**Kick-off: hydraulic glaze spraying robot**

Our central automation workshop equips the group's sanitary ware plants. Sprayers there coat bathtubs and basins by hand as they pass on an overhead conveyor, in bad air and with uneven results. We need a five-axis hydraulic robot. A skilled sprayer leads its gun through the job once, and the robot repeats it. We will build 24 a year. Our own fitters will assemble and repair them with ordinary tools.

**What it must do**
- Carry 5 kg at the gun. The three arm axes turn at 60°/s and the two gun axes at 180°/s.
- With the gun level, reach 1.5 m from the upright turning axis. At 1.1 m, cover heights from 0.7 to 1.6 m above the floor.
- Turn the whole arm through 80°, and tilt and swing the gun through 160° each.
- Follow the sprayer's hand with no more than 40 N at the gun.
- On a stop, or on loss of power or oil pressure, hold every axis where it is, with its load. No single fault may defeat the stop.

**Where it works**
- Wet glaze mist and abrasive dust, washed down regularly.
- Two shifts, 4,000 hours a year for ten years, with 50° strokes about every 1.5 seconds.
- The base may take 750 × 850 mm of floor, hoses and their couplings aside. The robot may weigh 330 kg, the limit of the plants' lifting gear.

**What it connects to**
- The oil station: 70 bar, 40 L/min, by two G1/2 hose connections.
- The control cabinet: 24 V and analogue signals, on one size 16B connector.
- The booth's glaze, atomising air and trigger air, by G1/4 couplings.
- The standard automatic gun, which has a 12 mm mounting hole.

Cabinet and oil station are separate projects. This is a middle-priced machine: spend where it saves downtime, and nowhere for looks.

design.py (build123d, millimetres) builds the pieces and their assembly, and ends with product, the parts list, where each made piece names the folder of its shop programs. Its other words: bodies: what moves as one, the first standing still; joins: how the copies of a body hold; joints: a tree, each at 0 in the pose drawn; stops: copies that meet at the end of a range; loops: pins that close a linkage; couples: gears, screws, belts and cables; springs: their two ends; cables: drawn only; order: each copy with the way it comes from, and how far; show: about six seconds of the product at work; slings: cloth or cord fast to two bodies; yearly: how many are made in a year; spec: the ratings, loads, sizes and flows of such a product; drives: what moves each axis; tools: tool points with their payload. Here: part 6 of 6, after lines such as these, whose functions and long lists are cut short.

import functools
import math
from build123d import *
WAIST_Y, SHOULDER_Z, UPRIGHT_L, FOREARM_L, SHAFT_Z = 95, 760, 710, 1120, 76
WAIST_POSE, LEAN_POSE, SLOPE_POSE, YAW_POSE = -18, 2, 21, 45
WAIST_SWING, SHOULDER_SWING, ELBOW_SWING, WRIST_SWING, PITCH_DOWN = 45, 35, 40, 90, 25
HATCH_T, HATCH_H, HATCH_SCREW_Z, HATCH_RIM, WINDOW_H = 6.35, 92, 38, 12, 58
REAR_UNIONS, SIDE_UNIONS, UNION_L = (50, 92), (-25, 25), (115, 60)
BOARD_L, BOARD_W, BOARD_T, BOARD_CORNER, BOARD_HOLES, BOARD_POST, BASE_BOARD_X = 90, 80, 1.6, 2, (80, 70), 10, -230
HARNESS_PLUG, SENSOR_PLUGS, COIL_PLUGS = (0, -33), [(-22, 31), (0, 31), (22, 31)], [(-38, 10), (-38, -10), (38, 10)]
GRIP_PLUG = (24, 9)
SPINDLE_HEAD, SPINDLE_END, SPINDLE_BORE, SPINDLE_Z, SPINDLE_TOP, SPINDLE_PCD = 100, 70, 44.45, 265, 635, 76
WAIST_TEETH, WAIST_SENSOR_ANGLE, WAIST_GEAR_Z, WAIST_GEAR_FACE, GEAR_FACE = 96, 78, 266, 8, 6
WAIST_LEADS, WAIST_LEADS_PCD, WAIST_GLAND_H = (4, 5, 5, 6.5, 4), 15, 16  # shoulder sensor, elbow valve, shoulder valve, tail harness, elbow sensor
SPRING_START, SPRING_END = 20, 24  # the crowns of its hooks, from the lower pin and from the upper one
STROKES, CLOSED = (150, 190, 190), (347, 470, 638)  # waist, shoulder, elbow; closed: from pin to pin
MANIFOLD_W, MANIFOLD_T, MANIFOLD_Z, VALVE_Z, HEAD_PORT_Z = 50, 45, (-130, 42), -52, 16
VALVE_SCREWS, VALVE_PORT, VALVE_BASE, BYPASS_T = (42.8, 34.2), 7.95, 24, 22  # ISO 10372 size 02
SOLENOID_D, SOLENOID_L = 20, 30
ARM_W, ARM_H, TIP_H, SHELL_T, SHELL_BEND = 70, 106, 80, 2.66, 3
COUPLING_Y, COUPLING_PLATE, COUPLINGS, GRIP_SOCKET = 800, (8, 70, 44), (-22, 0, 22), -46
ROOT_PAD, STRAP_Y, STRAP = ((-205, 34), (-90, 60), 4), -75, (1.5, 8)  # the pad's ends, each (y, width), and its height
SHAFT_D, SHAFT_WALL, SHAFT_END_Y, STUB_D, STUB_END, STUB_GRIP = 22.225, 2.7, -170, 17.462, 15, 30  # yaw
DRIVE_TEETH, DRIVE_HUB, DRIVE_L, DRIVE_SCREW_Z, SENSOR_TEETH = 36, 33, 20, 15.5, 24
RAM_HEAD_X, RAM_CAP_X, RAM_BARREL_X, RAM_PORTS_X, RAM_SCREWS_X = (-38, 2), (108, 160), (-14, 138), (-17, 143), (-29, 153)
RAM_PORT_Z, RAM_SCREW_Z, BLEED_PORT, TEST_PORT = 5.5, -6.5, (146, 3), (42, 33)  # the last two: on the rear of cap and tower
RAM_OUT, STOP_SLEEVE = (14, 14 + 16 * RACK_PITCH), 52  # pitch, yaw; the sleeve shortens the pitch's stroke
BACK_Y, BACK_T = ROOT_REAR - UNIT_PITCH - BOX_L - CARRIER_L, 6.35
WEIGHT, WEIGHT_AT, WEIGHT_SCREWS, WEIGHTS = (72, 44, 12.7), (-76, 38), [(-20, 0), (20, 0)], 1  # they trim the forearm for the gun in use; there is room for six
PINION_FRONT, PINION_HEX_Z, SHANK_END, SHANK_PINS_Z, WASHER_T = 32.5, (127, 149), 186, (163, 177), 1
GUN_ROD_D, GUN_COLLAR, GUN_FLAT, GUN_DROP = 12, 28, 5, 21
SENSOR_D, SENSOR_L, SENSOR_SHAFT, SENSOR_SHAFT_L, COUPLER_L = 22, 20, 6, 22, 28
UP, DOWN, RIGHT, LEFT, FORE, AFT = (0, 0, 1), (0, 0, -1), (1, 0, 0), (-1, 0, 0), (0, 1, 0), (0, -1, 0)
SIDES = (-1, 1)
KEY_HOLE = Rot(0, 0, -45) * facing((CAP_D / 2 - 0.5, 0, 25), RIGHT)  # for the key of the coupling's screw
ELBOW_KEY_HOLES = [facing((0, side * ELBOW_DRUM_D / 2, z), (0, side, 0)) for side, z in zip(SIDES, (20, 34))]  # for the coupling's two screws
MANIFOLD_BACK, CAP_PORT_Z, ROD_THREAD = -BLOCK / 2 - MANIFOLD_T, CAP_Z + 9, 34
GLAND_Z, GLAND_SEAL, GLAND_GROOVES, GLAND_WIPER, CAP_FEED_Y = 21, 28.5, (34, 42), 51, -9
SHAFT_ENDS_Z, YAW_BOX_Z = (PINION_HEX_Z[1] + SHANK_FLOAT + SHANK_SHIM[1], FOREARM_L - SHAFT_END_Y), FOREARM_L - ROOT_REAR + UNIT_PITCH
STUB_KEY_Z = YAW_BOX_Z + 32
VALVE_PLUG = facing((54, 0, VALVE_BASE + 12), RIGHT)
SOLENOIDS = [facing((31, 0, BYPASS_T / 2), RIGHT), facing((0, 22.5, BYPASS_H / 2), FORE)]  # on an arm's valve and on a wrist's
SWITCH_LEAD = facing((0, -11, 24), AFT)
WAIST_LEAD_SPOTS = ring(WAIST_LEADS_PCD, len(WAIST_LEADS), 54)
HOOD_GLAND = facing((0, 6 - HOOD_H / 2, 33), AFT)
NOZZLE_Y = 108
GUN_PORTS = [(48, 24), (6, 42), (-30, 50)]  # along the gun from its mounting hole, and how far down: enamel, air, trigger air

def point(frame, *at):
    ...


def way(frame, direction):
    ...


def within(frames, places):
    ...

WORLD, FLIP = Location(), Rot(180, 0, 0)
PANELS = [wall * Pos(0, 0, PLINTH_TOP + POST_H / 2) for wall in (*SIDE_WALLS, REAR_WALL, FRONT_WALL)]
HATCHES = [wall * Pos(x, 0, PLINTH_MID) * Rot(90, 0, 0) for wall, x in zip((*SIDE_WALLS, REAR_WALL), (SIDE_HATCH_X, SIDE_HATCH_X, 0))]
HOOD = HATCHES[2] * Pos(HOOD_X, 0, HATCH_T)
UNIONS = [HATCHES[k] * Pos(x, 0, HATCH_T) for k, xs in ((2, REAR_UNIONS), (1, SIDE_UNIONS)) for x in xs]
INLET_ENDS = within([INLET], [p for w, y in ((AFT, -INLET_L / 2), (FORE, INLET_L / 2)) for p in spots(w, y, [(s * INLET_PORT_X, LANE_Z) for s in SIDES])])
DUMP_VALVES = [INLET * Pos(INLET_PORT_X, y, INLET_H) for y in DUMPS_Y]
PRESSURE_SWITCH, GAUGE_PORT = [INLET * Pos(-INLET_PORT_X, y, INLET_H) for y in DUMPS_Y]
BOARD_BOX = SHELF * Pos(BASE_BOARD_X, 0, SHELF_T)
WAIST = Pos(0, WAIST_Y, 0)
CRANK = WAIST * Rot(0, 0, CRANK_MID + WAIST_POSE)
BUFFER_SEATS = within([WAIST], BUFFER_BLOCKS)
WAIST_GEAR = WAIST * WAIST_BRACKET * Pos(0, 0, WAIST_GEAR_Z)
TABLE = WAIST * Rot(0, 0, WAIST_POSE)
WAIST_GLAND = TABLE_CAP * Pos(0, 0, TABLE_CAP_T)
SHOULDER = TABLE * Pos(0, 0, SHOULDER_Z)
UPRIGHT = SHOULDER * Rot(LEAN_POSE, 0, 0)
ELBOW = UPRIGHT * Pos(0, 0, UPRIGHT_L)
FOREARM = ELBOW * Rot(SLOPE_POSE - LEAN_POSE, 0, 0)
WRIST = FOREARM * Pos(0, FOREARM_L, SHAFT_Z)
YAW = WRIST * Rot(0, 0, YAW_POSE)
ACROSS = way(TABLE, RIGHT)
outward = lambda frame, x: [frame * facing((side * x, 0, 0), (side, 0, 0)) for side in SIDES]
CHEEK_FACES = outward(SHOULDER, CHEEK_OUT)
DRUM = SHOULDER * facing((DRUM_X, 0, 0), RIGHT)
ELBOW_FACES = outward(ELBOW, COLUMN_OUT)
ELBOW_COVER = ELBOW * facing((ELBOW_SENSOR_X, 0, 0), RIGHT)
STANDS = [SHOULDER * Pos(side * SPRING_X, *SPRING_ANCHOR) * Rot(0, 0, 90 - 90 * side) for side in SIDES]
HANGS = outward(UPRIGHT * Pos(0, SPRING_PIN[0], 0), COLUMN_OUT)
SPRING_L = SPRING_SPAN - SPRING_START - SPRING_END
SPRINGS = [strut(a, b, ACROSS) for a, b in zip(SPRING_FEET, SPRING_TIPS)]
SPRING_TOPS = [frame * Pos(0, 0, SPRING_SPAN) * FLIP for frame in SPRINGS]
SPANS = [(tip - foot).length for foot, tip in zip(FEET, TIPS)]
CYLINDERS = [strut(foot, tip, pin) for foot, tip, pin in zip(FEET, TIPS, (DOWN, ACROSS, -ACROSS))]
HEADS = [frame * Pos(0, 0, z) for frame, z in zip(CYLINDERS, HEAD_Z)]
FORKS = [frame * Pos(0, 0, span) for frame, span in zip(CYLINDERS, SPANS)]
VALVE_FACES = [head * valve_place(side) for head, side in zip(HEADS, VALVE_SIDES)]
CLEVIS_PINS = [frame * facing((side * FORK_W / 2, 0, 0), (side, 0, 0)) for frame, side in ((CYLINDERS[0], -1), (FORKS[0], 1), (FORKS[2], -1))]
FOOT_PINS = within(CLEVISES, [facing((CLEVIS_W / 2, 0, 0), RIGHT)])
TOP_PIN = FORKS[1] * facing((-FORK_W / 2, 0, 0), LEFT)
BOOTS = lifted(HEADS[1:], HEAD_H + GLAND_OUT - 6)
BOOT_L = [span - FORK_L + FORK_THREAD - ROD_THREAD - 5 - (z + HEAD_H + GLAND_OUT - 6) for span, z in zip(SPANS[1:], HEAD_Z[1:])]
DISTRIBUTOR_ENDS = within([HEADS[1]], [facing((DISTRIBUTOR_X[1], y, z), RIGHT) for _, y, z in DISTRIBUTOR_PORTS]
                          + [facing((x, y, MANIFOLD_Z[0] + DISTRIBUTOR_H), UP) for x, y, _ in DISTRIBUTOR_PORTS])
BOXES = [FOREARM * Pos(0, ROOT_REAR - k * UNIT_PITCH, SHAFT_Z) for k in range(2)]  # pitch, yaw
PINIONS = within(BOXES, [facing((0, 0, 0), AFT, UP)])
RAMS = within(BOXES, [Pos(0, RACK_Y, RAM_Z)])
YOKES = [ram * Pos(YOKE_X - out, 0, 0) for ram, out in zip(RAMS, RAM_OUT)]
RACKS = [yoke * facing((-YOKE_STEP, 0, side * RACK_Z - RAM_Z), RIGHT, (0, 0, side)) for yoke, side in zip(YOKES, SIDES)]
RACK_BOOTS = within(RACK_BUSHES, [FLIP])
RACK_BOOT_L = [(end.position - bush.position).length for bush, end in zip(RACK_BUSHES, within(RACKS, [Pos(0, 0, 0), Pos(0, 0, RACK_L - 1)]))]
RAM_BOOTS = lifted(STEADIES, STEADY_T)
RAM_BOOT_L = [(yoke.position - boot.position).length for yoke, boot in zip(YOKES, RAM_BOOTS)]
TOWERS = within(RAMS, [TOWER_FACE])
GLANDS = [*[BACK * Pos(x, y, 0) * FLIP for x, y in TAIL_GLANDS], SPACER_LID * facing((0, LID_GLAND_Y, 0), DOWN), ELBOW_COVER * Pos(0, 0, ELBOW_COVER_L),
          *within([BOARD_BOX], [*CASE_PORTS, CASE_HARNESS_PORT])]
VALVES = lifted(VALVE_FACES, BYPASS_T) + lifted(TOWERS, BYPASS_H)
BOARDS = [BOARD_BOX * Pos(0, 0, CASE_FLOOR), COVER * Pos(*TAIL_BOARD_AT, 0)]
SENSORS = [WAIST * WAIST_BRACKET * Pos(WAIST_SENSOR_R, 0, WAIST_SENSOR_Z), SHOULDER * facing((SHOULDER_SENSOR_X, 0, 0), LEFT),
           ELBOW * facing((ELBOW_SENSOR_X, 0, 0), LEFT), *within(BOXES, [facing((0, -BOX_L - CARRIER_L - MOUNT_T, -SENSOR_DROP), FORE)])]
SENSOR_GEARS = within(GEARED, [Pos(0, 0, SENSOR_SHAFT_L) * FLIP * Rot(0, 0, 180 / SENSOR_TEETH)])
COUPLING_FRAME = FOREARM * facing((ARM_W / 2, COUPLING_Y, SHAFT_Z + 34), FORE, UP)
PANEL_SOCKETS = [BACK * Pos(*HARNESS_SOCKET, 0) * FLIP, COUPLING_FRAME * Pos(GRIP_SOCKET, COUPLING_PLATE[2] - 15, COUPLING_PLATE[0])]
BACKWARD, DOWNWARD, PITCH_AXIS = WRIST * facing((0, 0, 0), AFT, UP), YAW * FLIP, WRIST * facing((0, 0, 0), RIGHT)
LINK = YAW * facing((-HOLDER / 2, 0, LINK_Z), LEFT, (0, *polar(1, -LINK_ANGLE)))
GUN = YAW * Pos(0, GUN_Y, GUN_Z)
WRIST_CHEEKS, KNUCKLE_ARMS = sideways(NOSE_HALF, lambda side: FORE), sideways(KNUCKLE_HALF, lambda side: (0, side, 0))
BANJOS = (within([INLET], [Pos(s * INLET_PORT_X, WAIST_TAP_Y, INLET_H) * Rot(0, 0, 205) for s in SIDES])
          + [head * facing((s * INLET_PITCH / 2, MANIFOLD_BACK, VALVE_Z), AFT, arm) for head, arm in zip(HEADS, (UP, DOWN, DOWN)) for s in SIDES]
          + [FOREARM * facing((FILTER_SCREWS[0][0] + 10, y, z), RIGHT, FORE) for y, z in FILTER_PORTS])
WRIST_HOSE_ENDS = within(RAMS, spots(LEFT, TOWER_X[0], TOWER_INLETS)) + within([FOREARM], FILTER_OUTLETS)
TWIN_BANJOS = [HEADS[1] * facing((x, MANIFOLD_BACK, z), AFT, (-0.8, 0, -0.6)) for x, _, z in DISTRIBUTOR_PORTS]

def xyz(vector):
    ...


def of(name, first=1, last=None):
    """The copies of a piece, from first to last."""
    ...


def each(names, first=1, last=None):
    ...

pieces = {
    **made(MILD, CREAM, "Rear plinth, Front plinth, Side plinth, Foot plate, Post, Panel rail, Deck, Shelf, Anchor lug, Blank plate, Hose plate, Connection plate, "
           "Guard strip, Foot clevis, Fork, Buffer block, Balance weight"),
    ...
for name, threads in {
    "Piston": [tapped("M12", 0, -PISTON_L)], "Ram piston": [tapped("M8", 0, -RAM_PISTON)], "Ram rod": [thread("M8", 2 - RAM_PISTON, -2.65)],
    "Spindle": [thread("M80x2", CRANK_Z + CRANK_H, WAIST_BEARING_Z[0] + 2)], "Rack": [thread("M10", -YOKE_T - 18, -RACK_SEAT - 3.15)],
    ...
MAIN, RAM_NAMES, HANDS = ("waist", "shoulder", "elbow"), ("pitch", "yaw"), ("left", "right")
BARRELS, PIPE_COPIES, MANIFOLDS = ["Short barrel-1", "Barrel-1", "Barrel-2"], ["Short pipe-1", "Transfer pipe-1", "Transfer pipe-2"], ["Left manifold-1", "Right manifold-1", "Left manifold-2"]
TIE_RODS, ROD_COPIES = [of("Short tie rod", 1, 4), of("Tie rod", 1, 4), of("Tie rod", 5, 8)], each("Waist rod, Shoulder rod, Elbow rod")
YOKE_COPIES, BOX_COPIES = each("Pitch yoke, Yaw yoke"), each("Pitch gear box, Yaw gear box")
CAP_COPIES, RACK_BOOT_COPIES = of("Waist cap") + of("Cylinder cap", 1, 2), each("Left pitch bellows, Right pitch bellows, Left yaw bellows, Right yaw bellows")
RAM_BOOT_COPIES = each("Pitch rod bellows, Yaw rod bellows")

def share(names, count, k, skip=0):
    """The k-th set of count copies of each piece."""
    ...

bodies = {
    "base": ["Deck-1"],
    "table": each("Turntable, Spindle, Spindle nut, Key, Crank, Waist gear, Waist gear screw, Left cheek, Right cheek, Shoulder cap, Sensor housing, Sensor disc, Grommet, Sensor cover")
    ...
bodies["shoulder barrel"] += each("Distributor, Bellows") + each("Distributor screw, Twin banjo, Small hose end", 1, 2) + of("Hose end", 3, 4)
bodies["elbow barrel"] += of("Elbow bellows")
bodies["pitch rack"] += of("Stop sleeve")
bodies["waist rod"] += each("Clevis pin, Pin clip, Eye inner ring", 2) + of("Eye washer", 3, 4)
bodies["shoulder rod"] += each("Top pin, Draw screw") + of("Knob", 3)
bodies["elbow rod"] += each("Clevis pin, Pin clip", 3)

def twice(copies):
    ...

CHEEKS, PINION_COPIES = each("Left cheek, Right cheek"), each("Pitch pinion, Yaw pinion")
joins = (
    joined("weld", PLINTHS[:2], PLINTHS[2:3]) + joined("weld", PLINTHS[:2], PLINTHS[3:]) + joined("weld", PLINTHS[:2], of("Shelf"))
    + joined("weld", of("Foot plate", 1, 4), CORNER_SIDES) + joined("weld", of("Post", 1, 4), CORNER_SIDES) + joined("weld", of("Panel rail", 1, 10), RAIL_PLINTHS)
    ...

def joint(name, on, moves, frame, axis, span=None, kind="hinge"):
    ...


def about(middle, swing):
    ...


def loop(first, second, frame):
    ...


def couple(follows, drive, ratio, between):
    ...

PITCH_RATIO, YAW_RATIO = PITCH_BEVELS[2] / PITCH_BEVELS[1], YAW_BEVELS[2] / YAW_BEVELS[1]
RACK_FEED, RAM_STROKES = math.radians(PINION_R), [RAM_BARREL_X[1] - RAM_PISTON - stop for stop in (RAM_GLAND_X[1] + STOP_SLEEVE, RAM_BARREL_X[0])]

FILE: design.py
joints = [
    joint("waist", "base", "table", SHOULDER, UP, about(-WAIST_POSE, WAIST_SWING)),
    joint("shoulder", "table", "upright", SHOULDER, RIGHT, about(-LEAN_POSE, SHOULDER_SWING)),
    # The elbow's cylinder stands on the table, so it sets the forearm's slope; the range is the angle to the upright
    joint("elbow", "upright", "forearm", ELBOW, RIGHT, about(-SLOPE_POSE, ELBOW_SWING)),
    {**joint("pitch", "forearm", "knuckle", WRIST, RIGHT, about(WRIST_SWING - PITCH_DOWN, WRIST_SWING)), "after": dict.fromkeys(MAIN, 0)},
    {**joint("yaw", "knuckle", "gun", WRIST, UP, about(-YAW_POSE, WRIST_SWING)), "after": dict.fromkeys(MAIN, 0)},
    joint("idler", "knuckle", "idler", WRIST, RIGHT),
    joint("pitch shaft", "forearm", "pitch shaft", WRIST, FORE),
    joint("yaw shaft", "pitch shaft", "yaw shaft", WRIST, FORE),
    joint("yaw pinion", "forearm", "yaw pinion", BOXES[1], FORE),
    *[joint(f"{name} rack", "forearm", f"{name} rack", frame, LEFT, [-out, stroke - out], "slide") for name, frame, out, stroke in zip(RAM_NAMES, YOKES, RAM_OUT, RAM_STROKES)],
    *[joint(f"{name} sensor", on, f"{name} sensor", SENSORS[k], UP) for name, on, k in (("waist", "base", 0), ("pitch", "forearm", 3), ("yaw", "forearm", 4))],
    *[joint(f"{name} barrel", on, f"{name} barrel", frame, RIGHT) for name, on, frame in zip(MAIN, ("base", "table", "table"), CYLINDERS)],
    *[joint(f"{name} rod", f"{name} barrel", f"{name} rod", frame, UP, [closed - span, closed + stroke - span], "slide")
      for name, frame, closed, stroke, span in zip(MAIN, HEADS, CLOSED, STROKES, SPANS)],
    *[joint(f"{name} spring foot", "table", f"{name} spring foot", frame, RIGHT) for name, frame in zip(HANDS, SPRINGS)],
    *[joint(f"{name} spring head", f"{name} spring foot", f"{name} spring head", frame, UP, [-10, 50], "slide") for name, frame in zip(HANDS, SPRINGS)],
]
stops = [{"joint": joint_name, "at": at, "between": [mover, buffer_copy]}
         for joint_name, span, mover, buffers in (("waist", joints[0]["range"], "Crank-1", of("Buffer", 1, 2)), ("elbow", joints[2]["range"], "Forearm root-1", of("Stop pad", 5, 6)))
         for at, buffer_copy in zip(span, buffers)]
loops = ([loop(f"{name} rod", link, frame) for name, link, frame in zip(MAIN, ("table", "upright", "forearm"), FORKS)]
         + [loop(f"{name} spring head", "upright", frame) for name, frame in zip(HANDS, SPRING_TOPS)] + [loop("yaw pinion", "yaw shaft", BACKWARD * Pos(STUB_END / 2, 0, STUB_KEY_Z))])
PINION_JOINTS = ("pitch shaft", "yaw pinion")
couples = [
    couple("waist sensor", "waist", -WAIST_TEETH / SENSOR_TEETH, ["Sensor gear-1", "Waist gear-1"]),
    couple("pitch shaft", "pitch", PITCH_RATIO, ["Pitch bevel pinion-1", "Crown wheel-1"]),
    couple("idler", "yaw", 1 / YAW_RATIO, ["Idler bevel-1", "Yaw bevel pinion-1"]),
    couple("yaw shaft", "idler", YAW_RATIO, ["Yaw bevel shaft-1", "Idler bevel-1"]),
    *[couple(f"{name} rack", PINION_JOINTS[k], -SIDES[k] * RACK_FEED, [f"Rack-{k + 1}", PINION_COPIES[k]]) for k, name in enumerate(RAM_NAMES)],
    *[couple(f"{name} sensor", PINION_JOINTS[k], -DRIVE_TEETH / SENSOR_TEETH, [f"Sensor gear-{k + 2}", f"Drive gear-{k + 1}"]) for k, name in enumerate(RAM_NAMES)],
]
springs = [{"copy": f"Balance spring-{k + 1}", "from": [f"{name} spring foot", xyz(point(frame, 0, 0, SPRING_START))],
            "to": [f"{name} spring head", xyz(point(frame, 0, 0, SPRING_START + SPRING_L))]} for k, (name, frame) in enumerate(zip(HANDS, SPRINGS))]
springs += [{"copy": copy, "from": [f"{name} barrel", xyz(frame.position)], "to": [f"{name} rod", xyz(point(frame, 0, 0, length))]}
            for copy, name, frame, length in zip(each("Bellows, Elbow bellows"), MAIN[1:], BOOTS, BOOT_L)]
springs += [{"copy": copy, "from": ["forearm", xyz(frame.position)], "to": [f"{name} rack", xyz(point(frame, 0, 0, length))]}
            for copy, name, frame, length in zip(RACK_BOOT_COPIES + RAM_BOOT_COPIES, [*twice(RAM_NAMES), *RAM_NAMES], RACK_BOOTS + RAM_BOOTS, RACK_BOOT_L + RAM_BOOT_L)]

# Torques at 70 bar and mid-stroke, less friction: rated on the rod's side, peak on the full piston; the wrist gives its peak both ways.
# In place of brakes, each cylinder has lock valves, which springs close as soon as the supply pressure falls.
drives = [
    {"joint": "waist", "by": [BARRELS[0], "Piston-1"], "rated": 380, "peak": 540, "speed": 60, "brake": False},
    {"joint": "shoulder", "by": [BARRELS[1], "Piston-2"], "rated": 460, "peak": 670, "speed": 60, "brake": False},
    {"joint": "elbow", "by": [BARRELS[2], "Piston-3"], "rated": 460, "peak": 650, "speed": 60, "brake": False, "with": "shoulder"},
    {"joint": "pitch", "by": ["Ram barrel-1", "Ram piston-1"], "rated": 40, "peak": 55, "speed": 180, "brake": False},
    {"joint": "yaw", "by": ["Ram barrel-2", "Ram piston-2"], "rated": 26, "peak": 36, "speed": 180, "brake": False, "with": "pitch"},
]


def flow(start, end, bore_d):
    return {"of": "oil", "bar": 70, "in": xyz(start), "out": xyz(end), "bore": bore_d}


flows = [  # through the inlet block and the distributor, and from each valve's two work ports to the two sides of its piston
    *[flow(point(INLET_ENDS[k], 0, 0, -14), point(INLET_ENDS[k + 2], 0, 0, -14), 10) for k in range(2)],
    *[flow(point(DISTRIBUTOR_ENDS[k], 0, 0, -14), point(DISTRIBUTOR_ENDS[k + 2], 0, 0, -14), 8) for k in range(2)],
    *[flow(point(face, -VALVE_PORT, 0, -3), point(frame, 0, CAP_FEED_Y, CAP_PORT_Z + 6), 4.5) for face, frame in zip(VALVE_FACES, CYLINDERS)],
    *[flow(point(face, VALVE_PORT, 0, -3), point(head, 0, -12, HEAD_PORT_Z), 4.5) for face, head in zip(VALVE_FACES, HEADS)],
    *[flow(point(face, side * VALVE_PORT, 0, -3), point(ram, x, 8 if side < 0 else 3, RAM_PORT_Z), 4) for face, ram in zip(TOWERS, RAMS) for side, x in zip(SIDES, RAM_PORTS_X)],
]


def put(copies, frame=WORLD, direction=UP, travel=60):
    return {"put": copies, "from": xyz(way(frame, direction)), "travel": travel}


def in_turn(names, k, frame, direction=UP, travel=60):
    """One copy of each piece after the other, all from the same side."""
    return [put([copy], frame, direction, travel) for copy in each(names, k)]


def group(name, steps, frame, direction, travel):
    return [{"group": name, "steps": steps}, put([f"@{name}"], frame, direction, travel)]


def both(names, count, frames, travel=60, skip=0):
    """One set for each frame, along its z."""
    return [put(share(names, count, k, skip), frame, UP, travel) for k, frame in enumerate(frames)]


def sensor_steps(k):
    name, n = [("Potentiometer", 1), ("Arm potentiometer", 1), ("Arm potentiometer", 2), ("Potentiometer", 2), ("Potentiometer", 3)][k]
    return [put(each(f"{name}, {name} shaft", n), SENSORS[k], DOWN), put(of("Potentiometer nut", k + 1), SENSORS[k], UP, 70 if k == 2 else 25)]


def sensor_gear_steps(k):
    return [put(of("Sensor gear", k + 1), SENSOR_GEARS[k], DOWN, 12), put(of("Sensor gear screw", k + 1), SENSOR_GEARS[k], FORE, 6)]


def valve_steps(k, bypass, screws):
    return [put(bypass, VALVES[k]), put(of("Servo valve", k + 1), VALVES[k]), put(screws, VALVES[k], UP, 130), put(of("Valve plug", k + 1), VALVES[k], RIGHT, 20)]


def cylinder_steps(k):
    frame, n, name = CYLINDERS[k], k + 1, MAIN[k]
    ringed = lambda copy, name: [put([copy]), put(of(name, 2 * k + 1), frame, DOWN, 12), put(of(name, 2 * k + 2), frame, UP, 12)]
    rod = [put(of("Piston", n)), put(of("Piston ring", n), frame, DOWN, 20), put([ROD_COPIES[k]], frame)]
    gland = [put(of("Gland", n)), put(of("Gland ring", n), frame, UP, 32), put(of("Rod ring", 2 * k + 1), frame, DOWN), put(of("Rod ring", 2 * k + 2), frame),
             put(of("Rod wiper", n), frame)]
    head = [put(of("Cylinder head", n)), *group(f"{name} gland", gland, frame, DOWN, 60),
            put(of("Port ring", n), frame, AFT), put([MANIFOLDS[k]], frame, AFT), put(share("Manifold screw", 2, k), frame, AFT), put(of("Large plug", n), frame)]
    return [put([CAP_COPIES[k]]), put(of("Eye bush", k) if k else each("Eye inner ring, Eye outer ring"), frame, RIGHT), put(of("Small plug", n), frame, AFT),
            *group(f"{name} barrel", ringed(BARRELS[k], "Barrel ring"), frame, UP, 40), *group(f"{name} pipe", ringed(PIPE_COPIES[k], "Pipe ring"), frame, UP, 40),
            *group(f"{name} piston", rod, frame, UP, 260), *group(f"{name} head", head, frame, UP, 700), put(TIE_RODS[k], frame, UP, 280),
            put(share("Tie nut", 4, k), frame),
            *valve_steps(k, of("Bypass valve", n), share("Valve screw", 4, k)), put(share("Banjo", 2, k, 2), frame, AFT),
            *([put(of("Bellows"), frame, UP, 260), put(of("Distributor"), frame, RIGHT, 200), put(of("Distributor screw", 1, 2), frame, LEFT, 70), put(of("Hose end", 3, 4), frame, RIGHT),
               put(of("Small hose end", 1, 2), frame), put(of("Twin banjo", 1, 2), frame, AFT)] if k == 1 else []),
            *[put(of("Elbow bellows"), frame, UP, 420)] * (k == 2), *in_turn("Fork nut, Fork", n, frame)]


def ram_steps(k):
    frame, n, name = RAMS[k], k + 1, RAM_NAMES[k]
    tube = [put(of("Ram barrel", n)), put(of("Ram barrel ring", 2 * k + 1), frame, LEFT, 12), put(of("Ram barrel ring", 2 * k + 2), frame, RIGHT, 12)]
    rod = [put(of("Ram piston", n)), put(of("Ram piston ring", n), frame, RIGHT, 20), put(of("Ram rod", n), frame, LEFT), *[put(of("Stop sleeve"), frame, LEFT, 210)] * (k == 0)]
    gland = [put(of("Ram gland", n)), put(of("Ram gland ring", n), frame, LEFT, 30), put(of("Ram rod ring", n), frame, LEFT), put(of("Ram wiper", n), frame, LEFT)]
    head = [put(of("Ram head", n)), *group(f"{name} ram gland", gland, frame, RIGHT, 60)]
    block_steps = [put(of("Ram manifold", n)), put(share("Small plug", 2, k, 3), frame, DOWN), put(of("Large plug", 2 * k + 4), frame, LEFT), put(of("Large plug", 2 * k + 5), frame, RIGHT)]
    return [*group(f"{name} ram barrel", tube, frame, LEFT, 160), *group(f"{name} ram piston", rod, frame, LEFT, 200), *group(f"{name} ram head", head, frame, LEFT, 190),
            put(share("Ram tie rod", 4, k), frame, LEFT, 160), put(share("Ram tie nut", 4, k), frame, LEFT), put(of("Ram steady", n), frame, LEFT, 150), put(share("Steady screw", 2, k), frame, LEFT),
            put([RAM_BOOT_COPIES[k]], frame, LEFT, 170),
            put(share("Ram port ring", 2, k), frame, FORE, 10), *group(f"{name} manifold", block_steps, frame, FORE, 80),
            put(share("Ram manifold screw", 2, k), frame, FORE), put(share("Test plug", 2, k), frame, AFT),
            put(share("Wrist hose end", 2, k), frame, LEFT, 20), *valve_steps(k + 3, of("Wrist bypass valve", n), share("Wrist valve screw", 4, k))]


def gear_box_steps(k):
    """The front bearing and its collar go in before the rack, and the pinion last: its teeth slide into mesh from the side."""
    frame, n, name = BOXES[k], k + 1, RAM_NAMES[k]
    shaft = [put([PINION_COPIES[k]]), put(of("Pinion collar", 2 * k + 2), frame, AFT), put(each("Pinion inner ring, Pinion outer ring", 2 * k + 2), frame, AFT),
             put(of("Drive gear", n), frame, AFT), put(of("Shaft screw", 2 * k + 1), PINIONS[k], AFT, 20), put(of("Shaft screw", 2 * k + 2), PINIONS[k], FORE, 20)]
    ram = [put(of("Ram cap", n)), put(of("Bed dowel", 2 * k + 2), frame, DOWN), put(of("Ram bed", n), frame, DOWN), put(share("Ram screw", 2, k), frame, DOWN)]
    rack = [put(of("Rack", n)), put(of("Rack key", n), RACKS[k], LEFT, 10), put([RACK_BOOT_COPIES[2 * k]], frame, LEFT, 170), put([YOKE_COPIES[k]], frame, LEFT), put(of("Knob", k + 4), frame, LEFT)]
    return [put([BOX_COPIES[k]]), put(of("Rack bush", 2 * k + 1), frame, LEFT), put(of("Rack bush", 2 * k + 2), frame, RIGHT), put(share("Bush screw", 2, k), frame, FORE),
            put(of("Grease nipple", n), frame, RIGHT), put(each("Pinion inner ring, Pinion outer ring", 2 * k + 1), frame, AFT), put(of("Pinion collar", 2 * k + 1), frame, AFT),
            put(share("Stack dowel", 2, 2 * k), frame, FORE), put(share("Stack dowel", 2, 2 * k + 1), frame, AFT), put(of("Bed dowel", 2 * k + 1), frame),
            *group(f"{name} bed", ram, frame, UP, 40), put(share("Bed screw", 4, k), frame), *ram_steps(k),
            *group(f"{name} rack and yoke", rack, frame, LEFT, 340), put([RACK_BOOT_COPIES[2 * k + 1]], frame, RIGHT, 130),
            *group(f"{name} pinion", shaft, frame, AFT, 110), put(of("Yoke screw", n), frame, LEFT)]


def carrier_steps(k):
    sensor_unit = [put(of("Sensor mount", k + 1)), *sensor_steps(k + 3), *sensor_gear_steps(k + 1)]
    return [put(of("Sensor carrier", k + 1)), *group(f"{RAM_NAMES[k]} potentiometer", sensor_unit, FOREARM, AFT, 30), put(share("Mount screw", 2, k), FOREARM, AFT)]


def board_steps(k):
    return [put(share("Board post", 4, k), BOARDS[k], UP, 20), put(of("Sensor board", k + 1), BOARDS[k], UP, 20), put(share("Board screw", 4, k), BOARDS[k], UP, 20)]


def hanger_steps(k, end):
    """Bolts and lock nuts go into the hanger, and then into the saddle."""
    frame, bolts = (SPRINGS, SPRING_TOPS)[end][k], share(("Saddle bolt", "Adjuster bolt")[end], 2, k)
    nuts, saddle, guide = share("Adjuster nut", 2, k, 4 * end), ("Spring saddle", "Spring adjuster")[end], ("Guide rod", "Guide tube")[end]
    return [put(of("Spring hanger", k + 1 + 2 * end)), put(bolts, frame, DOWN, 140), put(nuts, frame, UP, 140), *in_turn(f"{saddle}, {guide}", k + 1, frame, UP, 140)]


def spring_steps(k):
    return [*hanger_steps(k, 0), put(of("Balance spring", k + 1), SPRINGS[k], UP, 400), *group(f"{HANDS[k]} spring adjuster", hanger_steps(k, 1), SPRINGS[k], UP, 500)]


def spring_in(k):
    return [*group(f"{HANDS[k]} spring", spring_steps(k), TABLE, FORE, 120), put(each("Lower spring pin, Upper spring pin", k + 1), STANDS[k], RIGHT),
            {"put": of("Spring pin nut", k + 1), "path": [xyz(12 * way(STANDS[k], LEFT)), xyz(150 * way(TABLE, FORE))]}]


def union_steps(plate_name, union, first, frame):
    return group(plate_name.lower(), [put(of(plate_name)), put(of(union, 1, 2), frame), put(of("Union nut", first, first + 1), frame, DOWN)], frame, UP, 60)


def pipe_steps(k):
    """The pipe goes into its coupling first; the rear union then slides onto its other end."""
    parts = [put(of("Inlet pipe", k + 1)), put(of("Pipe nut", k + 1), WORLD, FORE, 20), put(of("Pipe nut", k + 3), WORLD, AFT, 20)]
    return [{"group": f"inlet pipe {k + 1}", "steps": parts}, {"put": [f"@inlet pipe {k + 1}"], "path": [[0, -12, 0], [100, 0, 0], [0, 20, 0], [0, 0, 100], [0, -300, 0]]}]


def pin_steps(k):
    return [put(of("Clevis pin", k + 1), CLEVIS_PINS[k]), put(of("Pin clip", k + 1), CLEVIS_PINS[k], LEFT, 25)]


def foot_pin_steps(k):
    return [put(of("Knurled nut", k + 1), TABLE, (AFT, FORE)[k]), put(of("Foot pin", k + 1), FOOT_PINS[k], UP, 80), put(of("Knob", k + 1), FOOT_PINS[k], UP, 25)]


def buffer_steps(k):
    frame = BUFFER_SEATS[k]
    parts = [put(of("Buffer block", k + 1)), put(of("Buffer dowel", k + 1)), put(of("Buffer", k + 1), frame, AFT)]
    return [*group(f"buffer {k + 1}", parts, WORLD, DOWN, 60), put(share("Buffer screw", 2, k), WORLD, DOWN, 90)]


SHOULDER_SIDES, ELBOW_SIDES = outward(SHOULDER, 1), outward(ELBOW, 1)
frame_steps = [
    put(of("Rear plinth")), put(of("Side plinth", 1, 2), travel=110), put(of("Front plinth"), travel=110), put(of("Foot plate", 1, 4), WORLD, DOWN),
    put(of("Post", 1, 4) + of("Shelf")), put(of("Panel rail", 1, 10), travel=400), put(of("Anchor lug", 1, 2), WORLD, (0.7071, 0.7071, 0)), put(of("Deck")),
    put(of("Foot stem", 1, 4), WORLD, DOWN, 120), put(of("Foot nut", 1, 4), WORLD, DOWN, 90), put(of("Foot", 1, 4), WORLD, DOWN),
]
inlet_steps = [
    put(of("Inlet block")), put(of("Small plug", 8, 9), WORLD, LEFT), put(of("Stud coupling", 1, 2), WORLD, AFT), put(of("Hose end", 1, 2), WORLD, FORE),
    put(of("Small plug", 13) + of("Pressure switch")), put(of("Dump valve")), put(of("Dump valve", 2)), put(of("Banjo", 1, 2)),
]
box_steps = [
    put(of("Board box")), *[put(of("Cable gland", k + 1), GLANDS[k], UP, 20) for k in range(6, 12)], put(of("Harness gland"), GLANDS[-1], UP, 20),
    *board_steps(0), put(of("Box lid")), put(of("Box lid screw", 1, 4)),
]
waist_steps = [
    put(of("Bearing housing")), put(each("Waist cup, Waist cone")), put(of("Waist seal")), put(of("Spindle"), travel=360), put(each("Waist cup, Waist cone", 2), WORLD, DOWN, 120),
    put(of("Spindle nut"), WORLD, DOWN, 90), put(of("Key"), CRANK, RIGHT, 12),
    *group("crank", [put(of("Crank")), put(each("Eye inner ring, Eye outer ring", 2))], WORLD, DOWN, 90), put(of("Crank screw", 1, 2), CRANK, RIGHT, 70), *buffer_steps(0), *buffer_steps(1),
    put(of("Waist gear"), WORLD, DOWN), put(of("Waist gear screw"), WAIST_GEAR, FORE, 15),
    *group("waist sensor", [put(of("Waist sensor bracket")), *sensor_steps(0), *sensor_gear_steps(0)], WAIST_GEAR, RIGHT, 80), put(of("Bracket screw", 1, 2), WORLD, DOWN),
]
upright_steps = [
    put(of("Upright")), put(of("Eye bush", 3), UPRIGHT, LEFT, 110), put(of("Shoulder shaft"), UPRIGHT, RIGHT, 260), put(of("Hub pin"), UPRIGHT, AFT, 70), put(of("Column screw", 1, 2), UPRIGHT, AFT),
    put(of("Stop pad", 5, 6), UPRIGHT, UP, 20), {"put": of("Cable clip", 1, 2), "path": [xyz(50 * way(UPRIGHT, LEFT)), xyz(150 * way(UPRIGHT, AFT))]}, put(of("Clip screw", 1, 2), UPRIGHT, RIGHT),
    *both("Shoulder spacer", 1, SHOULDER_SIDES, 120),
    *[step for k, side in enumerate(SHOULDER_SIDES) for step in group(f"{HANDS[k]} cheek", [put([CHEEKS[k]]), put(of("Shoulder seal", k + 1), side, DOWN)], side, UP, 120)],
    *both("Shoulder cup, Shoulder cone", 1, SHOULDER_SIDES, 90), *both("Shoulder shim", 1, SHOULDER_SIDES),
]
knuckle_steps = [
    put(of("Knuckle")),
    *group("gun spindle", [put(of("Gun spindle")), put(each("Yaw inner ring, Yaw outer ring"), WRIST, DOWN), put(each("Yaw inner ring, Yaw outer ring", 2), WRIST)], WRIST, DOWN, 110),
    *group("retainer", [put(of("Bearing retainer")), put(of("Spindle seal"), WRIST)], WRIST, DOWN, 60), put(of("Long retainer screw", 1, 4), WRIST, DOWN),
    put(of("Yaw bevel pinion"), WRIST), put(of("Bevel pin"), YAW, RIGHT, 30),
    put(of("Wrist pin"), WRIST), put(of("Idler washer"), WRIST, RIGHT),
    *group("idler", [put(of("Idler bevel")), put(of("Idler needle bush"), WRIST, LEFT), put(of("Idler needle bush", 2), WRIST, RIGHT)], WRIST, RIGHT, 60), put(of("Idler washer", 2), WRIST, RIGHT),
    *group("crown", [put(of("Crown wheel")), put(of("Knuckle arm", 2), WRIST, RIGHT), put(of("Crown screw", 1, 8), WRIST, RIGHT)], WRIST, RIGHT, 60),
    put(of("Knuckle arm"), WRIST, LEFT), *both("Knuckle screw", 4, KNUCKLE_ARMS),
]
shaft_steps = [
    put(of("Pitch bevel pinion")), put(of("Shank needle bush", 2), WRIST, FORE, 100), put(of("Shank needle bush"), WRIST, FORE), *in_turn("Nose retainer, Nose shim", 1, WRIST, AFT, 120),
    put(each("Nose inner ring, Nose outer ring"), WRIST, AFT, 120), put(of("Nose spacer"), WRIST, AFT, 120), put(each("Nose inner ring, Nose outer ring", 2), WRIST, AFT), put(of("Nose clip"), WRIST, AFT),
    *group("yaw bevel", [put(of("Yaw bevel shaft")), put(of("Shank washer"), WRIST, AFT, SHANK_END)], WRIST, FORE, SHANK_END), put(of("Shank shim"), WRIST, AFT),
    *group("yaw shaft", [put(of("Yaw shaft")), put(of("Yaw stub"), WRIST, AFT)], WRIST, AFT, 60), put(of("Shaft pin", 1, 2), WRIST, RIGHT, 30),
    *group("torque tube", [put(of("Torque tube")), put(of("Front socket"), WRIST, FORE), put(of("Rear socket"), WRIST, AFT)], WRIST, AFT, YAW_BOX_Z),
]
forearm_steps = [
    put(of("Forearm root")), put(of("Forearm shell"), FOREARM, FORE), put(of("Forearm shell", 2), FOREARM, RIGHT), put(of("Wrist nose"), FOREARM, FORE), put(of("Coupling plate"), FOREARM, RIGHT),
    put(of("Side plate"), FOREARM, LEFT), put(of("Gun line coupling", 1, 3), COUPLING_FRAME, DOWN), put(of("Panel socket", 2), COUPLING_FRAME), put(of("Socket cap"), COUPLING_FRAME),
    put(of("Eye bush", 4), FOREARM, RIGHT),
    put(of("Stud", 1, 4), FOREARM, AFT), *group("wrist shafts", shaft_steps, FOREARM, FORE, YAW_BOX_Z + 40), put(of("Retainer screw", 1, 4), FOREARM, FORE),
    {"group": "knuckle", "steps": knuckle_steps}, {"put": ["@knuckle"], "path": [xyz(2 * ACROSS), xyz(100 * way(FOREARM, FORE))]},
    *[step for k, side in enumerate(WRIST_CHEEKS) for step in group(f"{HANDS[k]} wrist cheek", [put(of("Wrist cheek", k + 1)), put(each("Wrist inner ring, Wrist outer ring", k + 1), side, DOWN)], side, UP, 30)],
    *both("Wrist cheek screw", 4, WRIST_CHEEKS), {"put": of("Strap"), "in_place": "tied"},
    # The gears are packed with grease, and the boot is drawn on over the knuckle like a sock, for which its rear cuff stretches by an eighth
    {"put": of("Wrist boot"), "in_place": "threaded"}, {"put": of("Rear boot clamp"), "in_place": "opened"}, {"put": of("Front boot clamp"), "in_place": "opened"},
]
tail_steps = [
    *group("pitch drive", gear_box_steps(0), FOREARM, AFT, 300), *group("pitch sensor", carrier_steps(0), FOREARM, AFT, 220),
    *group("tail spacer", [put(of("Tail spacer")), put(of("Stack dowel", 9, 10), FOREARM, FORE)], FOREARM, AFT, 200),
    *group("spacer lid", [put(of("Spacer lid")), put(of("Cable gland", 5), FOREARM, DOWN)], FOREARM, DOWN, 40), put(of("Lid screw", 1, 2), FOREARM, DOWN), put(of("Stub key"), FOREARM, UP, 10),
    *group("yaw drive", gear_box_steps(1), FOREARM, AFT, 120), *group("yaw sensor", carrier_steps(1), FOREARM, AFT, 60),
    *group("back plate", [put(of("Back plate")), put(of("Cable gland", 1, 4) + each("Panel socket, Line filter"), FOREARM, FORE), put(of("Harness plug"), FOREARM, FORE, 20),
                          put(of("Filter screw", 1, 2), FOREARM, AFT), put(of("Banjo", 9, 10), FOREARM, RIGHT, 20), put(of("Wrist hose end", 5, 8), FOREARM, FORE, 20), *board_steps(1)], FOREARM, AFT, 70),
    put(of("Stud nut", 1, 4), FOREARM, AFT), *[put([copy], FOREARM, AFT) for copy in of("Balance weight", 1, WEIGHTS)], put(of("Weight screw", 1, 2), FOREARM, AFT, 100),
    put(of("Cover gasket"), FOREARM, AFT, 110), put(of("Rear cover"), FOREARM, AFT, 110), put(of("Cover screw", 1, 8) + of("Name plate"), FOREARM, AFT),
]
order = [
    *frame_steps, *group("board box", box_steps, WORLD, UP, 100), put(of("Box screw", 1, 2), WORLD, DOWN), *group("waist", waist_steps, WORLD, DOWN, 700), put(of("Housing screw", 1, 8)),
    {"group": "waist cylinder", "steps": cylinder_steps(0)}, {"put": ["@waist cylinder"], "path": [xyz(60 * way(CYLINDERS[0], AFT)), [0, 0, 100], [60, 0, 0], [0, -600, 0]]},
    put(of("Eye washer", 1, 2), CYLINDERS[0], AFT, 50), put(of("Eye washer", 3, 4), FORKS[0], UP, 50), *pin_steps(0), *pin_steps(1),
    *group("inlet", inlet_steps, WORLD, AFT, 400), put(of("Inlet screw", 1, 4), travel=200), *pipe_steps(0), *pipe_steps(1),
    put(of("Blank plate"), HATCHES[0]), *union_steps("Hose plate", "Arm union", 3, HATCHES[1]), *union_steps("Connection plate", "Supply union", 1, HATCHES[2]), *both("Plate screw", 6, HATCHES),
    put(of("Socket"), HOOD), put(of("Hood"), HOOD), put(of("Hood screw", 1, 4), HOOD),
    put(of("Turntable")), put(of("Table screw", 1, 8) + of("Cheek dowel", 1, 4) + of("Stop pad", 1, 4) + of("Foot clevis", 1, 2)), put(of("Clevis screw", 1, 4)),
    put(of("Table gasket")), *group("table cap", [put(of("Table cap")), put(of("Waist gland"))], WORLD, UP, 60), put(of("Table cap screw", 1, 4)),
    *group("upright", upright_steps, WORLD, UP, 120), put(of("Cheek screw", 1, 8)), put(of("Guard strip", 1, 2), TABLE, AFT, 5), put(of("Guard screw", 1, 4), TABLE, AFT),
    put(of("Spring post", 1, 2), travel=120), put(of("Spring post screw", 1, 4), travel=120),
    put(of("Shoulder cap"), TABLE, LEFT), put(of("Shoulder cap screw", 1, 4), TABLE, LEFT),
    *group("forearm", forearm_steps, FOREARM, UP, 140), put(of("Elbow shaft"), ELBOW, RIGHT, 260), put(of("Hub pin", 2), FOREARM, FORE, 70), *both("Elbow spacer", 1, ELBOW_SIDES, 100),
    *both("Elbow inner ring, Elbow outer ring", 1, ELBOW_SIDES, 80), *both("Elbow shim", 1, ELBOW_SIDES), put(of("Elbow cap"), ELBOW, LEFT),
    *group("elbow sensor", [put(of("Elbow sensor housing")), *sensor_steps(2), put(of("Coupling", 2), SENSORS[2], UP, 70)], ELBOW, RIGHT, 80), *both("Elbow cap screw", 4, ELBOW_SIDES),
    *both("Small plug", 1, within(ELBOW_FACES[1:], ELBOW_KEY_HOLES), 12, 10),
    *group("elbow sensor cover", [put(of("Elbow sensor cover")), put(of("Cable gland", 6), ELBOW_COVER)], ELBOW_COVER, UP, 60), put(of("Elbow cover screw", 1, 2), ELBOW_COVER),
    *both("Spring bracket", 1, HANGS), *both("Spring bracket screw", 2, HANGS),
    *group("shoulder cylinder", cylinder_steps(1), TABLE, AFT, 200), *foot_pin_steps(0),
    put(of("Top pin"), TOP_PIN, DOWN, 110), put(of("Draw screw"), TOP_PIN, UP, 80), put(of("Knob", 3), TOP_PIN, UP, 25),
    *group("elbow cylinder", cylinder_steps(2), TABLE, FORE, 100), *foot_pin_steps(1), *pin_steps(2),
    *spring_in(0), *spring_in(1),
    put(of("Sensor housing"), DRUM), put(of("Sensor housing screw", 1, 4), DRUM, UP, 80),
    *group("shoulder sensor", [put(of("Sensor disc")), *sensor_steps(1), put(of("Coupling"), SENSORS[1])], DRUM, UP, 80), put(of("Disc screw", 1, 3) + of("Grommet"), DRUM),
    put(of("Small plug", 10), CHEEK_FACES[1] * KEY_HOLE, UP, 12), put(of("Sensor cover"), DRUM),
    *[put(of("Sensor cover screw", k + 1), DRUM * Rot(0, 0, 90 + 120 * k), RIGHT, 12) for k in range(3)],
    *tail_steps,
    put(of("Gun holder"), YAW, DOWN), put(of("Holder pin"), YAW, RIGHT), *group("link", [put(of("Gun link")), put(of("Link dowel", 1, 2), LINK, DOWN)], LINK, UP, 60),
    *group("gun", [put(of("Gun rod")), put(of("Spray gun"), GUN, RIGHT), put(of("Gun screw"), GUN)], GUN, RIGHT, 80), put(of("Link screw", 1, 2), LINK),
    *[step for k, (name, frame) in enumerate(zip(of("Side panel", 1, 2) + of("End panel", 1, 2), PANELS))
      for step in (put([name], frame, AFT), put(share("Panel screw", 6, k) if k < 2 else share("Panel screw", 4, k - 2, 12), frame, AFT))],
]

LINKS = {"base": WORLD, "table": TABLE, "upright": UPRIGHT, "forearm": FOREARM, "knuckle": WRIST, "gun": GUN,
         **{f"{name} barrel": head for name, head in zip(MAIN, HEADS)}}


def via(body, *points):
    """Points in the link's own frame."""
    return [(body, point(LINKS[body], *at), None) for at in points]


def mouth(body, frame, at, direction=UP):
    """An end of a cable, and the way that it leaves there."""
    return [(body, point(frame, *at), way(frame, direction))]


def cable(d, finish, stations):
    through = []
    for k, (body, at, heading) in enumerate(stations):
        if heading is None:
            heading = sum(((b[1] - a[1]).normalized() for a, b in zip(stations[max(k - 1, 0):k + 1], stations[max(k, 1):k + 2])), Vector())
        elif k:
            heading = -heading
        through.append([body, xyz(at), xyz(heading.normalized())])
    return {"d": d, "finish": finish, "through": through}


def banjo_mouth(body, frame, side=1):
    return mouth(body, frame, (30 * side, 0, 8), (side, 0, 0))


def plug(k, at):
    return mouth(("base", "forearm")[k], BOARDS[k], (*at, BOARD_POST + BOARD_T + 8))


def valve_lead(k, body):
    return mouth(body, VALVES[k] * VALVE_PLUG, (0, 0, 52))


def sensor_lead(k, body):
    return mouth(body, SENSORS[k], (0, 0, -SENSOR_L - 4), DOWN)


def through_waist(k):
    """Through its hole in the table's gland, down the hollow spindle, and out below it."""
    x, y = WAIST_LEAD_SPOTS[k]
    return (mouth("table", WAIST_GLAND, (x, y, WAIST_GLAND_H + 1)) + mouth("table", WAIST_GLAND, (x, y, -20))
            + mouth("base", WAIST, (x, y, SPINDLE_Z)) + via("base", (2 * x - 14, WAIST_Y + 2 * y - 24, 218 - 1.5 * y)))


def up_the_column(y):
    """From below the elbow down the right column's channel to the middle of the table."""
    return via("upright", (40, y - 46, 430), (40, y - 10, 370), (54, y, 300), (54, y, 160), (38, y - 8, 100), (38, y - 40, 45)) + via("table", (34, y - 42, 742), (20 + y / 2, y - 16, 716))


def through_gland(k, body="forearm", inward=True):
    return [station for z in (26, -8)[::1 if inward else -1] for station in mouth(body, GLANDS[k], (0, 0, z), UP if inward else DOWN)]


def solenoid_lead(k, body):
    """A branch of the valve's lead, from its plug to the bypass's solenoid."""
    seat, solenoid, bend = (VALVE_FACES[k], SOLENOIDS[0], []) if k < 3 else (TOWERS[k - 3], SOLENOIDS[1], [(62, 52, 50), (22, 74, 35)])
    return mouth(body, VALVES[k] * VALVE_PLUG, (-10, 0, 34), LEFT) + [(body, point(seat, *at), None) for at in bend] + mouth(body, seat * solenoid, (0, 0, SOLENOID_L))


def into_box(port, at, *way_in):
    """Through one of the box's glands to a plug on the base's board."""
    return through_gland(6 + port, "base") + [("base", point(BOARD_BOX, *spot), None) for spot in way_in] + plug(0, at)


def insert_pole(x, y=0):
    return mouth("base", HOOD, (x, y, -HATCH_T - 16), DOWN)


HOSE, LEAD_COLOUR, LINE = "black rubber", "#e8e2c4 plastic", "clear"
hoses = [  # those that cross a joint hang free between their ends, with slack for its whole range
    *[cable(28, HOSE, mouth("base", UNIONS[k], (0, 0, UNION_L[0])) + via("base", (x, -700, 134 + 8 * k), (x, -1010, 105 + 22 * k))) for k, x in enumerate(REAR_UNIONS)],
    *[cable(16, HOSE, mouth("base", INLET_ENDS[2 + k], (0, 0, 70)) + via("base", *way_across) + mouth("base", UNIONS[2 + k], (0, 0, -50), DOWN))
      for k, way_across in enumerate(([(98, 114, 172)], [(138, 142, 198)]))],
    cable(19, HOSE, mouth("shoulder barrel", DISTRIBUTOR_ENDS[0], (0, 0, 70)) + via("table", (440, -150, 885)) + via("base", (555, -200, 735), (558, -180, 560), (528, -110, 410), (510, 20, 260), (480, 130, 165))
          + mouth("base", UNIONS[2], (0, 0, UNION_L[1]))),
    cable(19, HOSE, mouth("shoulder barrel", DISTRIBUTOR_ENDS[1], (0, 0, 70)) + via("table", (450, -135, 860)) + via("base", (565, -160, 700), (555, -142, 560), (538, -70, 440), (535, 60, 300), (500, 185, 175))
          + mouth("base", UNIONS[3], (0, 0, UNION_L[1]))),
    *[cable(8, HOSE, banjo_mouth("base", BANJOS[k]) + via("base", *way_up) + banjo_mouth("waist barrel", BANJOS[3 - k]))
      for k, way_up in enumerate(([(-2, -122, 262), (-2, -160, 278), (-14, -182, 299)], [(38, -110, 274), (26, -146, 308), (0, -176, 327)]))],

    *[cable(8, "zinc steel", banjo_mouth("shoulder barrel", TWIN_BANJOS[k]) + via("shoulder barrel", (50 + 12 * k, -86 - 10 * k, -116 - 22 * k)) + banjo_mouth("shoulder barrel", BANJOS[5 - k])) for k in range(2)],
    *[cable(8, HOSE, banjo_mouth("shoulder barrel", TWIN_BANJOS[k], -1) + via("shoulder barrel", (185 + 18 * k, -45, 5 - 40 * k)) + via("table", (190, 0, 900 - 20 * k))
            + via("elbow barrel", (-140, -30 - 22 * k, -140 + 24 * k), (-35 - 15 * k, -86, -150 + 28 * k))
            + banjo_mouth("elbow barrel", BANJOS[7 - k])) for k in range(2)],
    *[cable(11, HOSE, mouth("shoulder barrel", DISTRIBUTOR_ENDS[2 + k], (0, 0, 42)) + via("upright", (98 + 16 * k, -98 - 10 * k, 400), (96 + 14 * k, -68, 560), (102 + 14 * k, -60, 680))
            + via("forearm", (98 + 14 * k, -122, 60), (88 + 12 * k, -190, 18 - 8 * k), (30, -252, -16 - 18 * k), (-72, -325, -2 - 26 * k)) + banjo_mouth("forearm", BANJOS[9 - k])) for k in range(2)],
    *[cable(8, HOSE, mouth("forearm", WRIST_HOSE_ENDS[k], (0, 0, 34)) + via("forearm", *way_down) + mouth("forearm", WRIST_HOSE_ENDS[4 + k], (0, 0, 34)))
      for k, way_down in enumerate(([(-90, -270, 212), (-135, -310, 150), (-150, -315, 30)], [(-90, -250, 222), (-146, -298, 165), (-150, -335, 60)],
                                    [(-75, -375, 205), (-112, -330, 140), (-122, -322, 25)], [(-65, -355, 200), (-100, -340, 140), (-118, -342, 55)]))],
    *[cable(6, LINE, mouth("forearm", COUPLING_FRAME, (x, COUPLING_PLATE[2] - 15, 32)) + via("forearm", (105, 940, 85 + x), (185, 1080, -10 + x), (160, 1170, -180 + x)) + via("gun", (45, y - 40, -GUN_DROP - drop - 75))
            + mouth("gun", GUN, (0, y, -GUN_DROP - drop - 34), DOWN)) for x, (y, drop) in zip(COUPLINGS, GUN_PORTS)],
]
leads = [
    cable(32, HOSE, mouth("base", HOOD * HOOD_GLAND, (0, 0, 8)) + via("base", (-100, -420, 32), (-250, -480, 17), (-400, -440, 17), (-490, -277, 17), (-614, -89, 17))),
    cable(8, HOSE, insert_pole(-24) + via("base", (-105, -282, 165), (-200, -255, 232)) + into_box(6, HARNESS_PLUG)),
    cable(4, HOSE, sensor_lead(0, "base") + via("base", (20, 108, 190), (-130, 85, 205), (-232, 30, 240)) + into_box(0, SENSOR_PLUGS[0])),
    cable(4, HOSE, sensor_lead(1, "table") + via("table", (250, 14, 750), (240, 38, 735))
          + via("table", *[(x, 46.8, 733) for x in (212, 200, 188)], (172, 51, 730), (156, 78, 708), (140, 112, 675), (100, 112, 667), (87, 96, 676), (80, 60, 678), (36, 44, 686), (14, 22, 702))
          + through_waist(0) + via("base", (-120, 58, 218), (-210, 15, 242)) + into_box(1, SENSOR_PLUGS[1])),
    cable(4, HOSE, sensor_lead(2, "upright") + through_gland(5, "upright", False) + via("upright", (220, 20, 685), (150, 62, 600), (92, 40, 530), (92, -42, 490), (66, -62, 455)) + up_the_column(-2)
          + through_waist(4) + via("base", (-100, 25, 218), (-186, 2, 240)) + into_box(2, SENSOR_PLUGS[2])),
    cable(5, LEAD_COLOUR, valve_lead(0, "waist barrel") + via("base", (10, -70, 415), (-60, -35, 410), (-95, -50, 320), (-108, -84, 264)) + into_box(5, COIL_PLUGS[0], (-12, 18, 52))),
    cable(5, LEAD_COLOUR, valve_lead(1, "shoulder barrel") + via("shoulder barrel", (88, -52, 150), (72, -40, 184), (50, -26, 150), (44, -15, 10), (41, 0, -120)) + via("table", (36, -75, 760), (4, -54, 716), (-8, -22, 708))
          + through_waist(2) + via("base", (-34, -30, 208), (-70, -128, 245)) + into_box(3, COIL_PLUGS[1], (-12, -16, 52))),
    cable(5, LEAD_COLOUR, valve_lead(2, "elbow barrel") + via("elbow barrel", (-84, -35, 112), (-66, -6, 90), (-46, 0, 0), (-38, 10, -165)) + via("table", (28, 76, 728), (-2, 28, 708))
          + through_waist(1) + via("base", (-50, -30, 222), (-88, -106, 244)) + into_box(4, COIL_PLUGS[2])),
    *[cable(5, HOSE, mouth("base", valve, (32, 0, 34), RIGHT) + via("base", (152 + 14 * k, -180, 280), (110, -222 - 12 * k, 258), (10, -240 - 12 * k, 215)) + insert_pole(24 + 10 * k, 9))
      for k, valve in enumerate(DUMP_VALVES)],
    cable(4, HOSE, mouth("base", PRESSURE_SWITCH * SWITCH_LEAD, (0, 0, 6)) + via("base", (24, -205, 255), (-25, -250, 195)) + insert_pole(12, 9)),
    cable(6.5, HOSE, plug(1, HARNESS_PLUG) + via("forearm", (40, BACK_Y - 58, 26)) + mouth("forearm", PANEL_SOCKETS[0], (0, 0, -8), DOWN)),
    cable(6.5, HOSE, mouth("forearm", PANEL_SOCKETS[0], (0, 0, 56)) + via("forearm", (16, -350, -30), (26, -240, -70), (33, -120, -20))
          + via("upright", (33, -56, 640), (34, -66, 530)) + up_the_column(-14) + through_waist(3) + via("base", (-24, -60, 160), (-46, -260, 142)) + insert_pole(0, -6)),
    cable(4, HOSE, sensor_lead(3, "forearm") + through_gland(4, inward=False) + via("forearm", (-28, -360, -26), (-62, -395, 10)) + through_gland(0)
          + via("forearm", (-45, BACK_Y - 45, 50), (30, BACK_Y - 60, 98)) + plug(1, SENSOR_PLUGS[0])),
    cable(4, HOSE, sensor_lead(4, "forearm") + via("forearm", (42, BACK_Y - 76, 76)) + plug(1, SENSOR_PLUGS[1])),
    cable(4, HOSE, mouth("forearm", PANEL_SOCKETS[1], (0, 0, -8), DOWN) + via("forearm", (42, 720, 64), *[(ARM_W / 2 + 2, y, 64) for y in (600, 300, 0, STRAP_Y, STRAP_Y - 25)])
          + via("forearm", (42, -160, 40), (36, -205, 12), (0, -270, 8), (-48, -320, 20), (-66, -385, 52)) + through_gland(1)
          + via("forearm", (-44, BACK_Y - 34, 66), (20, BACK_Y - 42, 72), (84, BACK_Y - 52, 72)) + plug(1, GRIP_PLUG)),
    cable(5, LEAD_COLOUR, valve_lead(3, "forearm") + via("forearm", (222, -225, 280), (211, -300, 228), (172, -332, 132), (128, -372, 40)) + through_gland(2) + via("forearm", (116, BACK_Y - 62, 52)) + plug(1, COIL_PLUGS[2])),
    cable(5, LEAD_COLOUR, valve_lead(4, "forearm") + via("forearm", (209, -380, 296), (190, -385, 250), (174, -358, 150), (104, -368, 56)) + through_gland(3) + via("forearm", (66, BACK_Y - 66, 52)) + plug(1, COIL_PLUGS[0])),
    *[cable(3, LEAD_COLOUR, solenoid_lead(k, body)) for k, body in enumerate([f"{name} barrel" for name in MAIN] + ["forearm"] * 2)],
]

# Oil: 70 bar, 40 l/min from the separate station, by the rear unions, two steel pipes, the inlet block and the distributor to five servo valves.
# Enamel, atomising air and trigger air: from the booth's own lines, by the three couplings on the forearm, to the gun; the cabinet switches the trigger air's valve.
# 24 V, 3.1 A from the cabinet, by the conduit and the hood: two dump valves (0.85 A each), five bypass solenoids (0.25 A each), all fused in the cabinet, and the two sensor boards (50 mA each).
# 10 V, 36 mA at most from each board's regulator: its potentiometers, whose outputs the board buffers for the cabinet's inputs. The three geared ones have no wiper to wear.
# +-10 V, 20 mA from the cabinet's five servo amplifiers, by the boards' plugs and the white leads: the servo valves' coils.
# The insert's PE contact earths hood and frame. Each board has a 200 mA fuse and a diode against reversed supply; each kind of lead has its own number of poles.
# The base's board serves waist, shoulder and elbow; the tail's board, on a plugged harness through the spindle, serves pitch and yaw, and the teaching grip's socket; one of its channels is spare.
# Stop: two channels, neither of which touches a board. Each dump valve has its own lead to the insert and its own relay in the cabinet, which breaks its live wire
# and its return; 0 V is earthed, so a short to the frame blows the fuse. Before each start the cabinet opens each valve alone, and the pressure switch must answer.
# The stop button, a following error, a sensor out of its range or a loss of 24 V opens both; one is enough. The pressure falls, springs shut the lock valves, and the trapped oil holds
# every axis where it is, with its load; the cross-port reliefs take up the arm's momentum.
# Teaching: the supply is dumped, and the bypasses open both sides of every cylinder to the return, which the circulating oil keeps full at about 1.5 bar (36 N on an arm's rod, 4 N at the gun).
# The cabinet's key at teach closes the solenoids' return, and the grip's dead-man switch their live wire; let go, the arm locks. The grip's trigger
# fires the gun, and is recorded. The grip screws into the gun holder and plugs into the coupling plate; it is off for spraying
cables = hoses + leads

product = {
    "name": "Hydraulic glaze spraying robot",
    "yearly": 24,
    "pieces": pieces, "bodies": bodies, "joins": joins, "joints": joints, "stops": stops, "loops": loops, "couples": couples, "springs": springs,
    "slings": [["Wrist boot-1", "forearm", "knuckle"]],
    "drives": drives,
    "tools": [{"on": "Spray gun-1", "at": xyz(point(GUN, 0, NOZZLE_Y, -GUN_DROP)), "payload_kg": 5}],
    "cables": cables, "order": order,
    "show": [
        {"move": {"waist": 40, "shoulder": -8, "elbow": -3, "pitch": -10, "yaw": -70}, "seconds": 1.2},
        {"move": {"waist": -10, "shoulder": -12, "elbow": -12, "pitch": 3, "yaw": -15}, "seconds": 1.1},
        {"move": {"waist": 42, "shoulder": -16, "elbow": -24, "pitch": 19, "yaw": -70}, "seconds": 1.1},
        {"move": {"waist": -10, "shoulder": -12, "elbow": -44, "pitch": 75, "yaw": -15}, "seconds": 1.1},
        {"move": {"waist": 0, "shoulder": 0, "elbow": 0, "pitch": 0, "yaw": 0}, "seconds": 1.5},
    ],
    "spec": {"grams": 275000, "volts": 24, "flows": flows,
             "loads": [{"on": "Spray gun-1", "newtons": 50, "way": list(DOWN), "at": xyz(GUN.position)}, *[{"in": copy, "bar": 70} for copy in BARRELS + of("Ram barrel", 1, 2)]]},
}
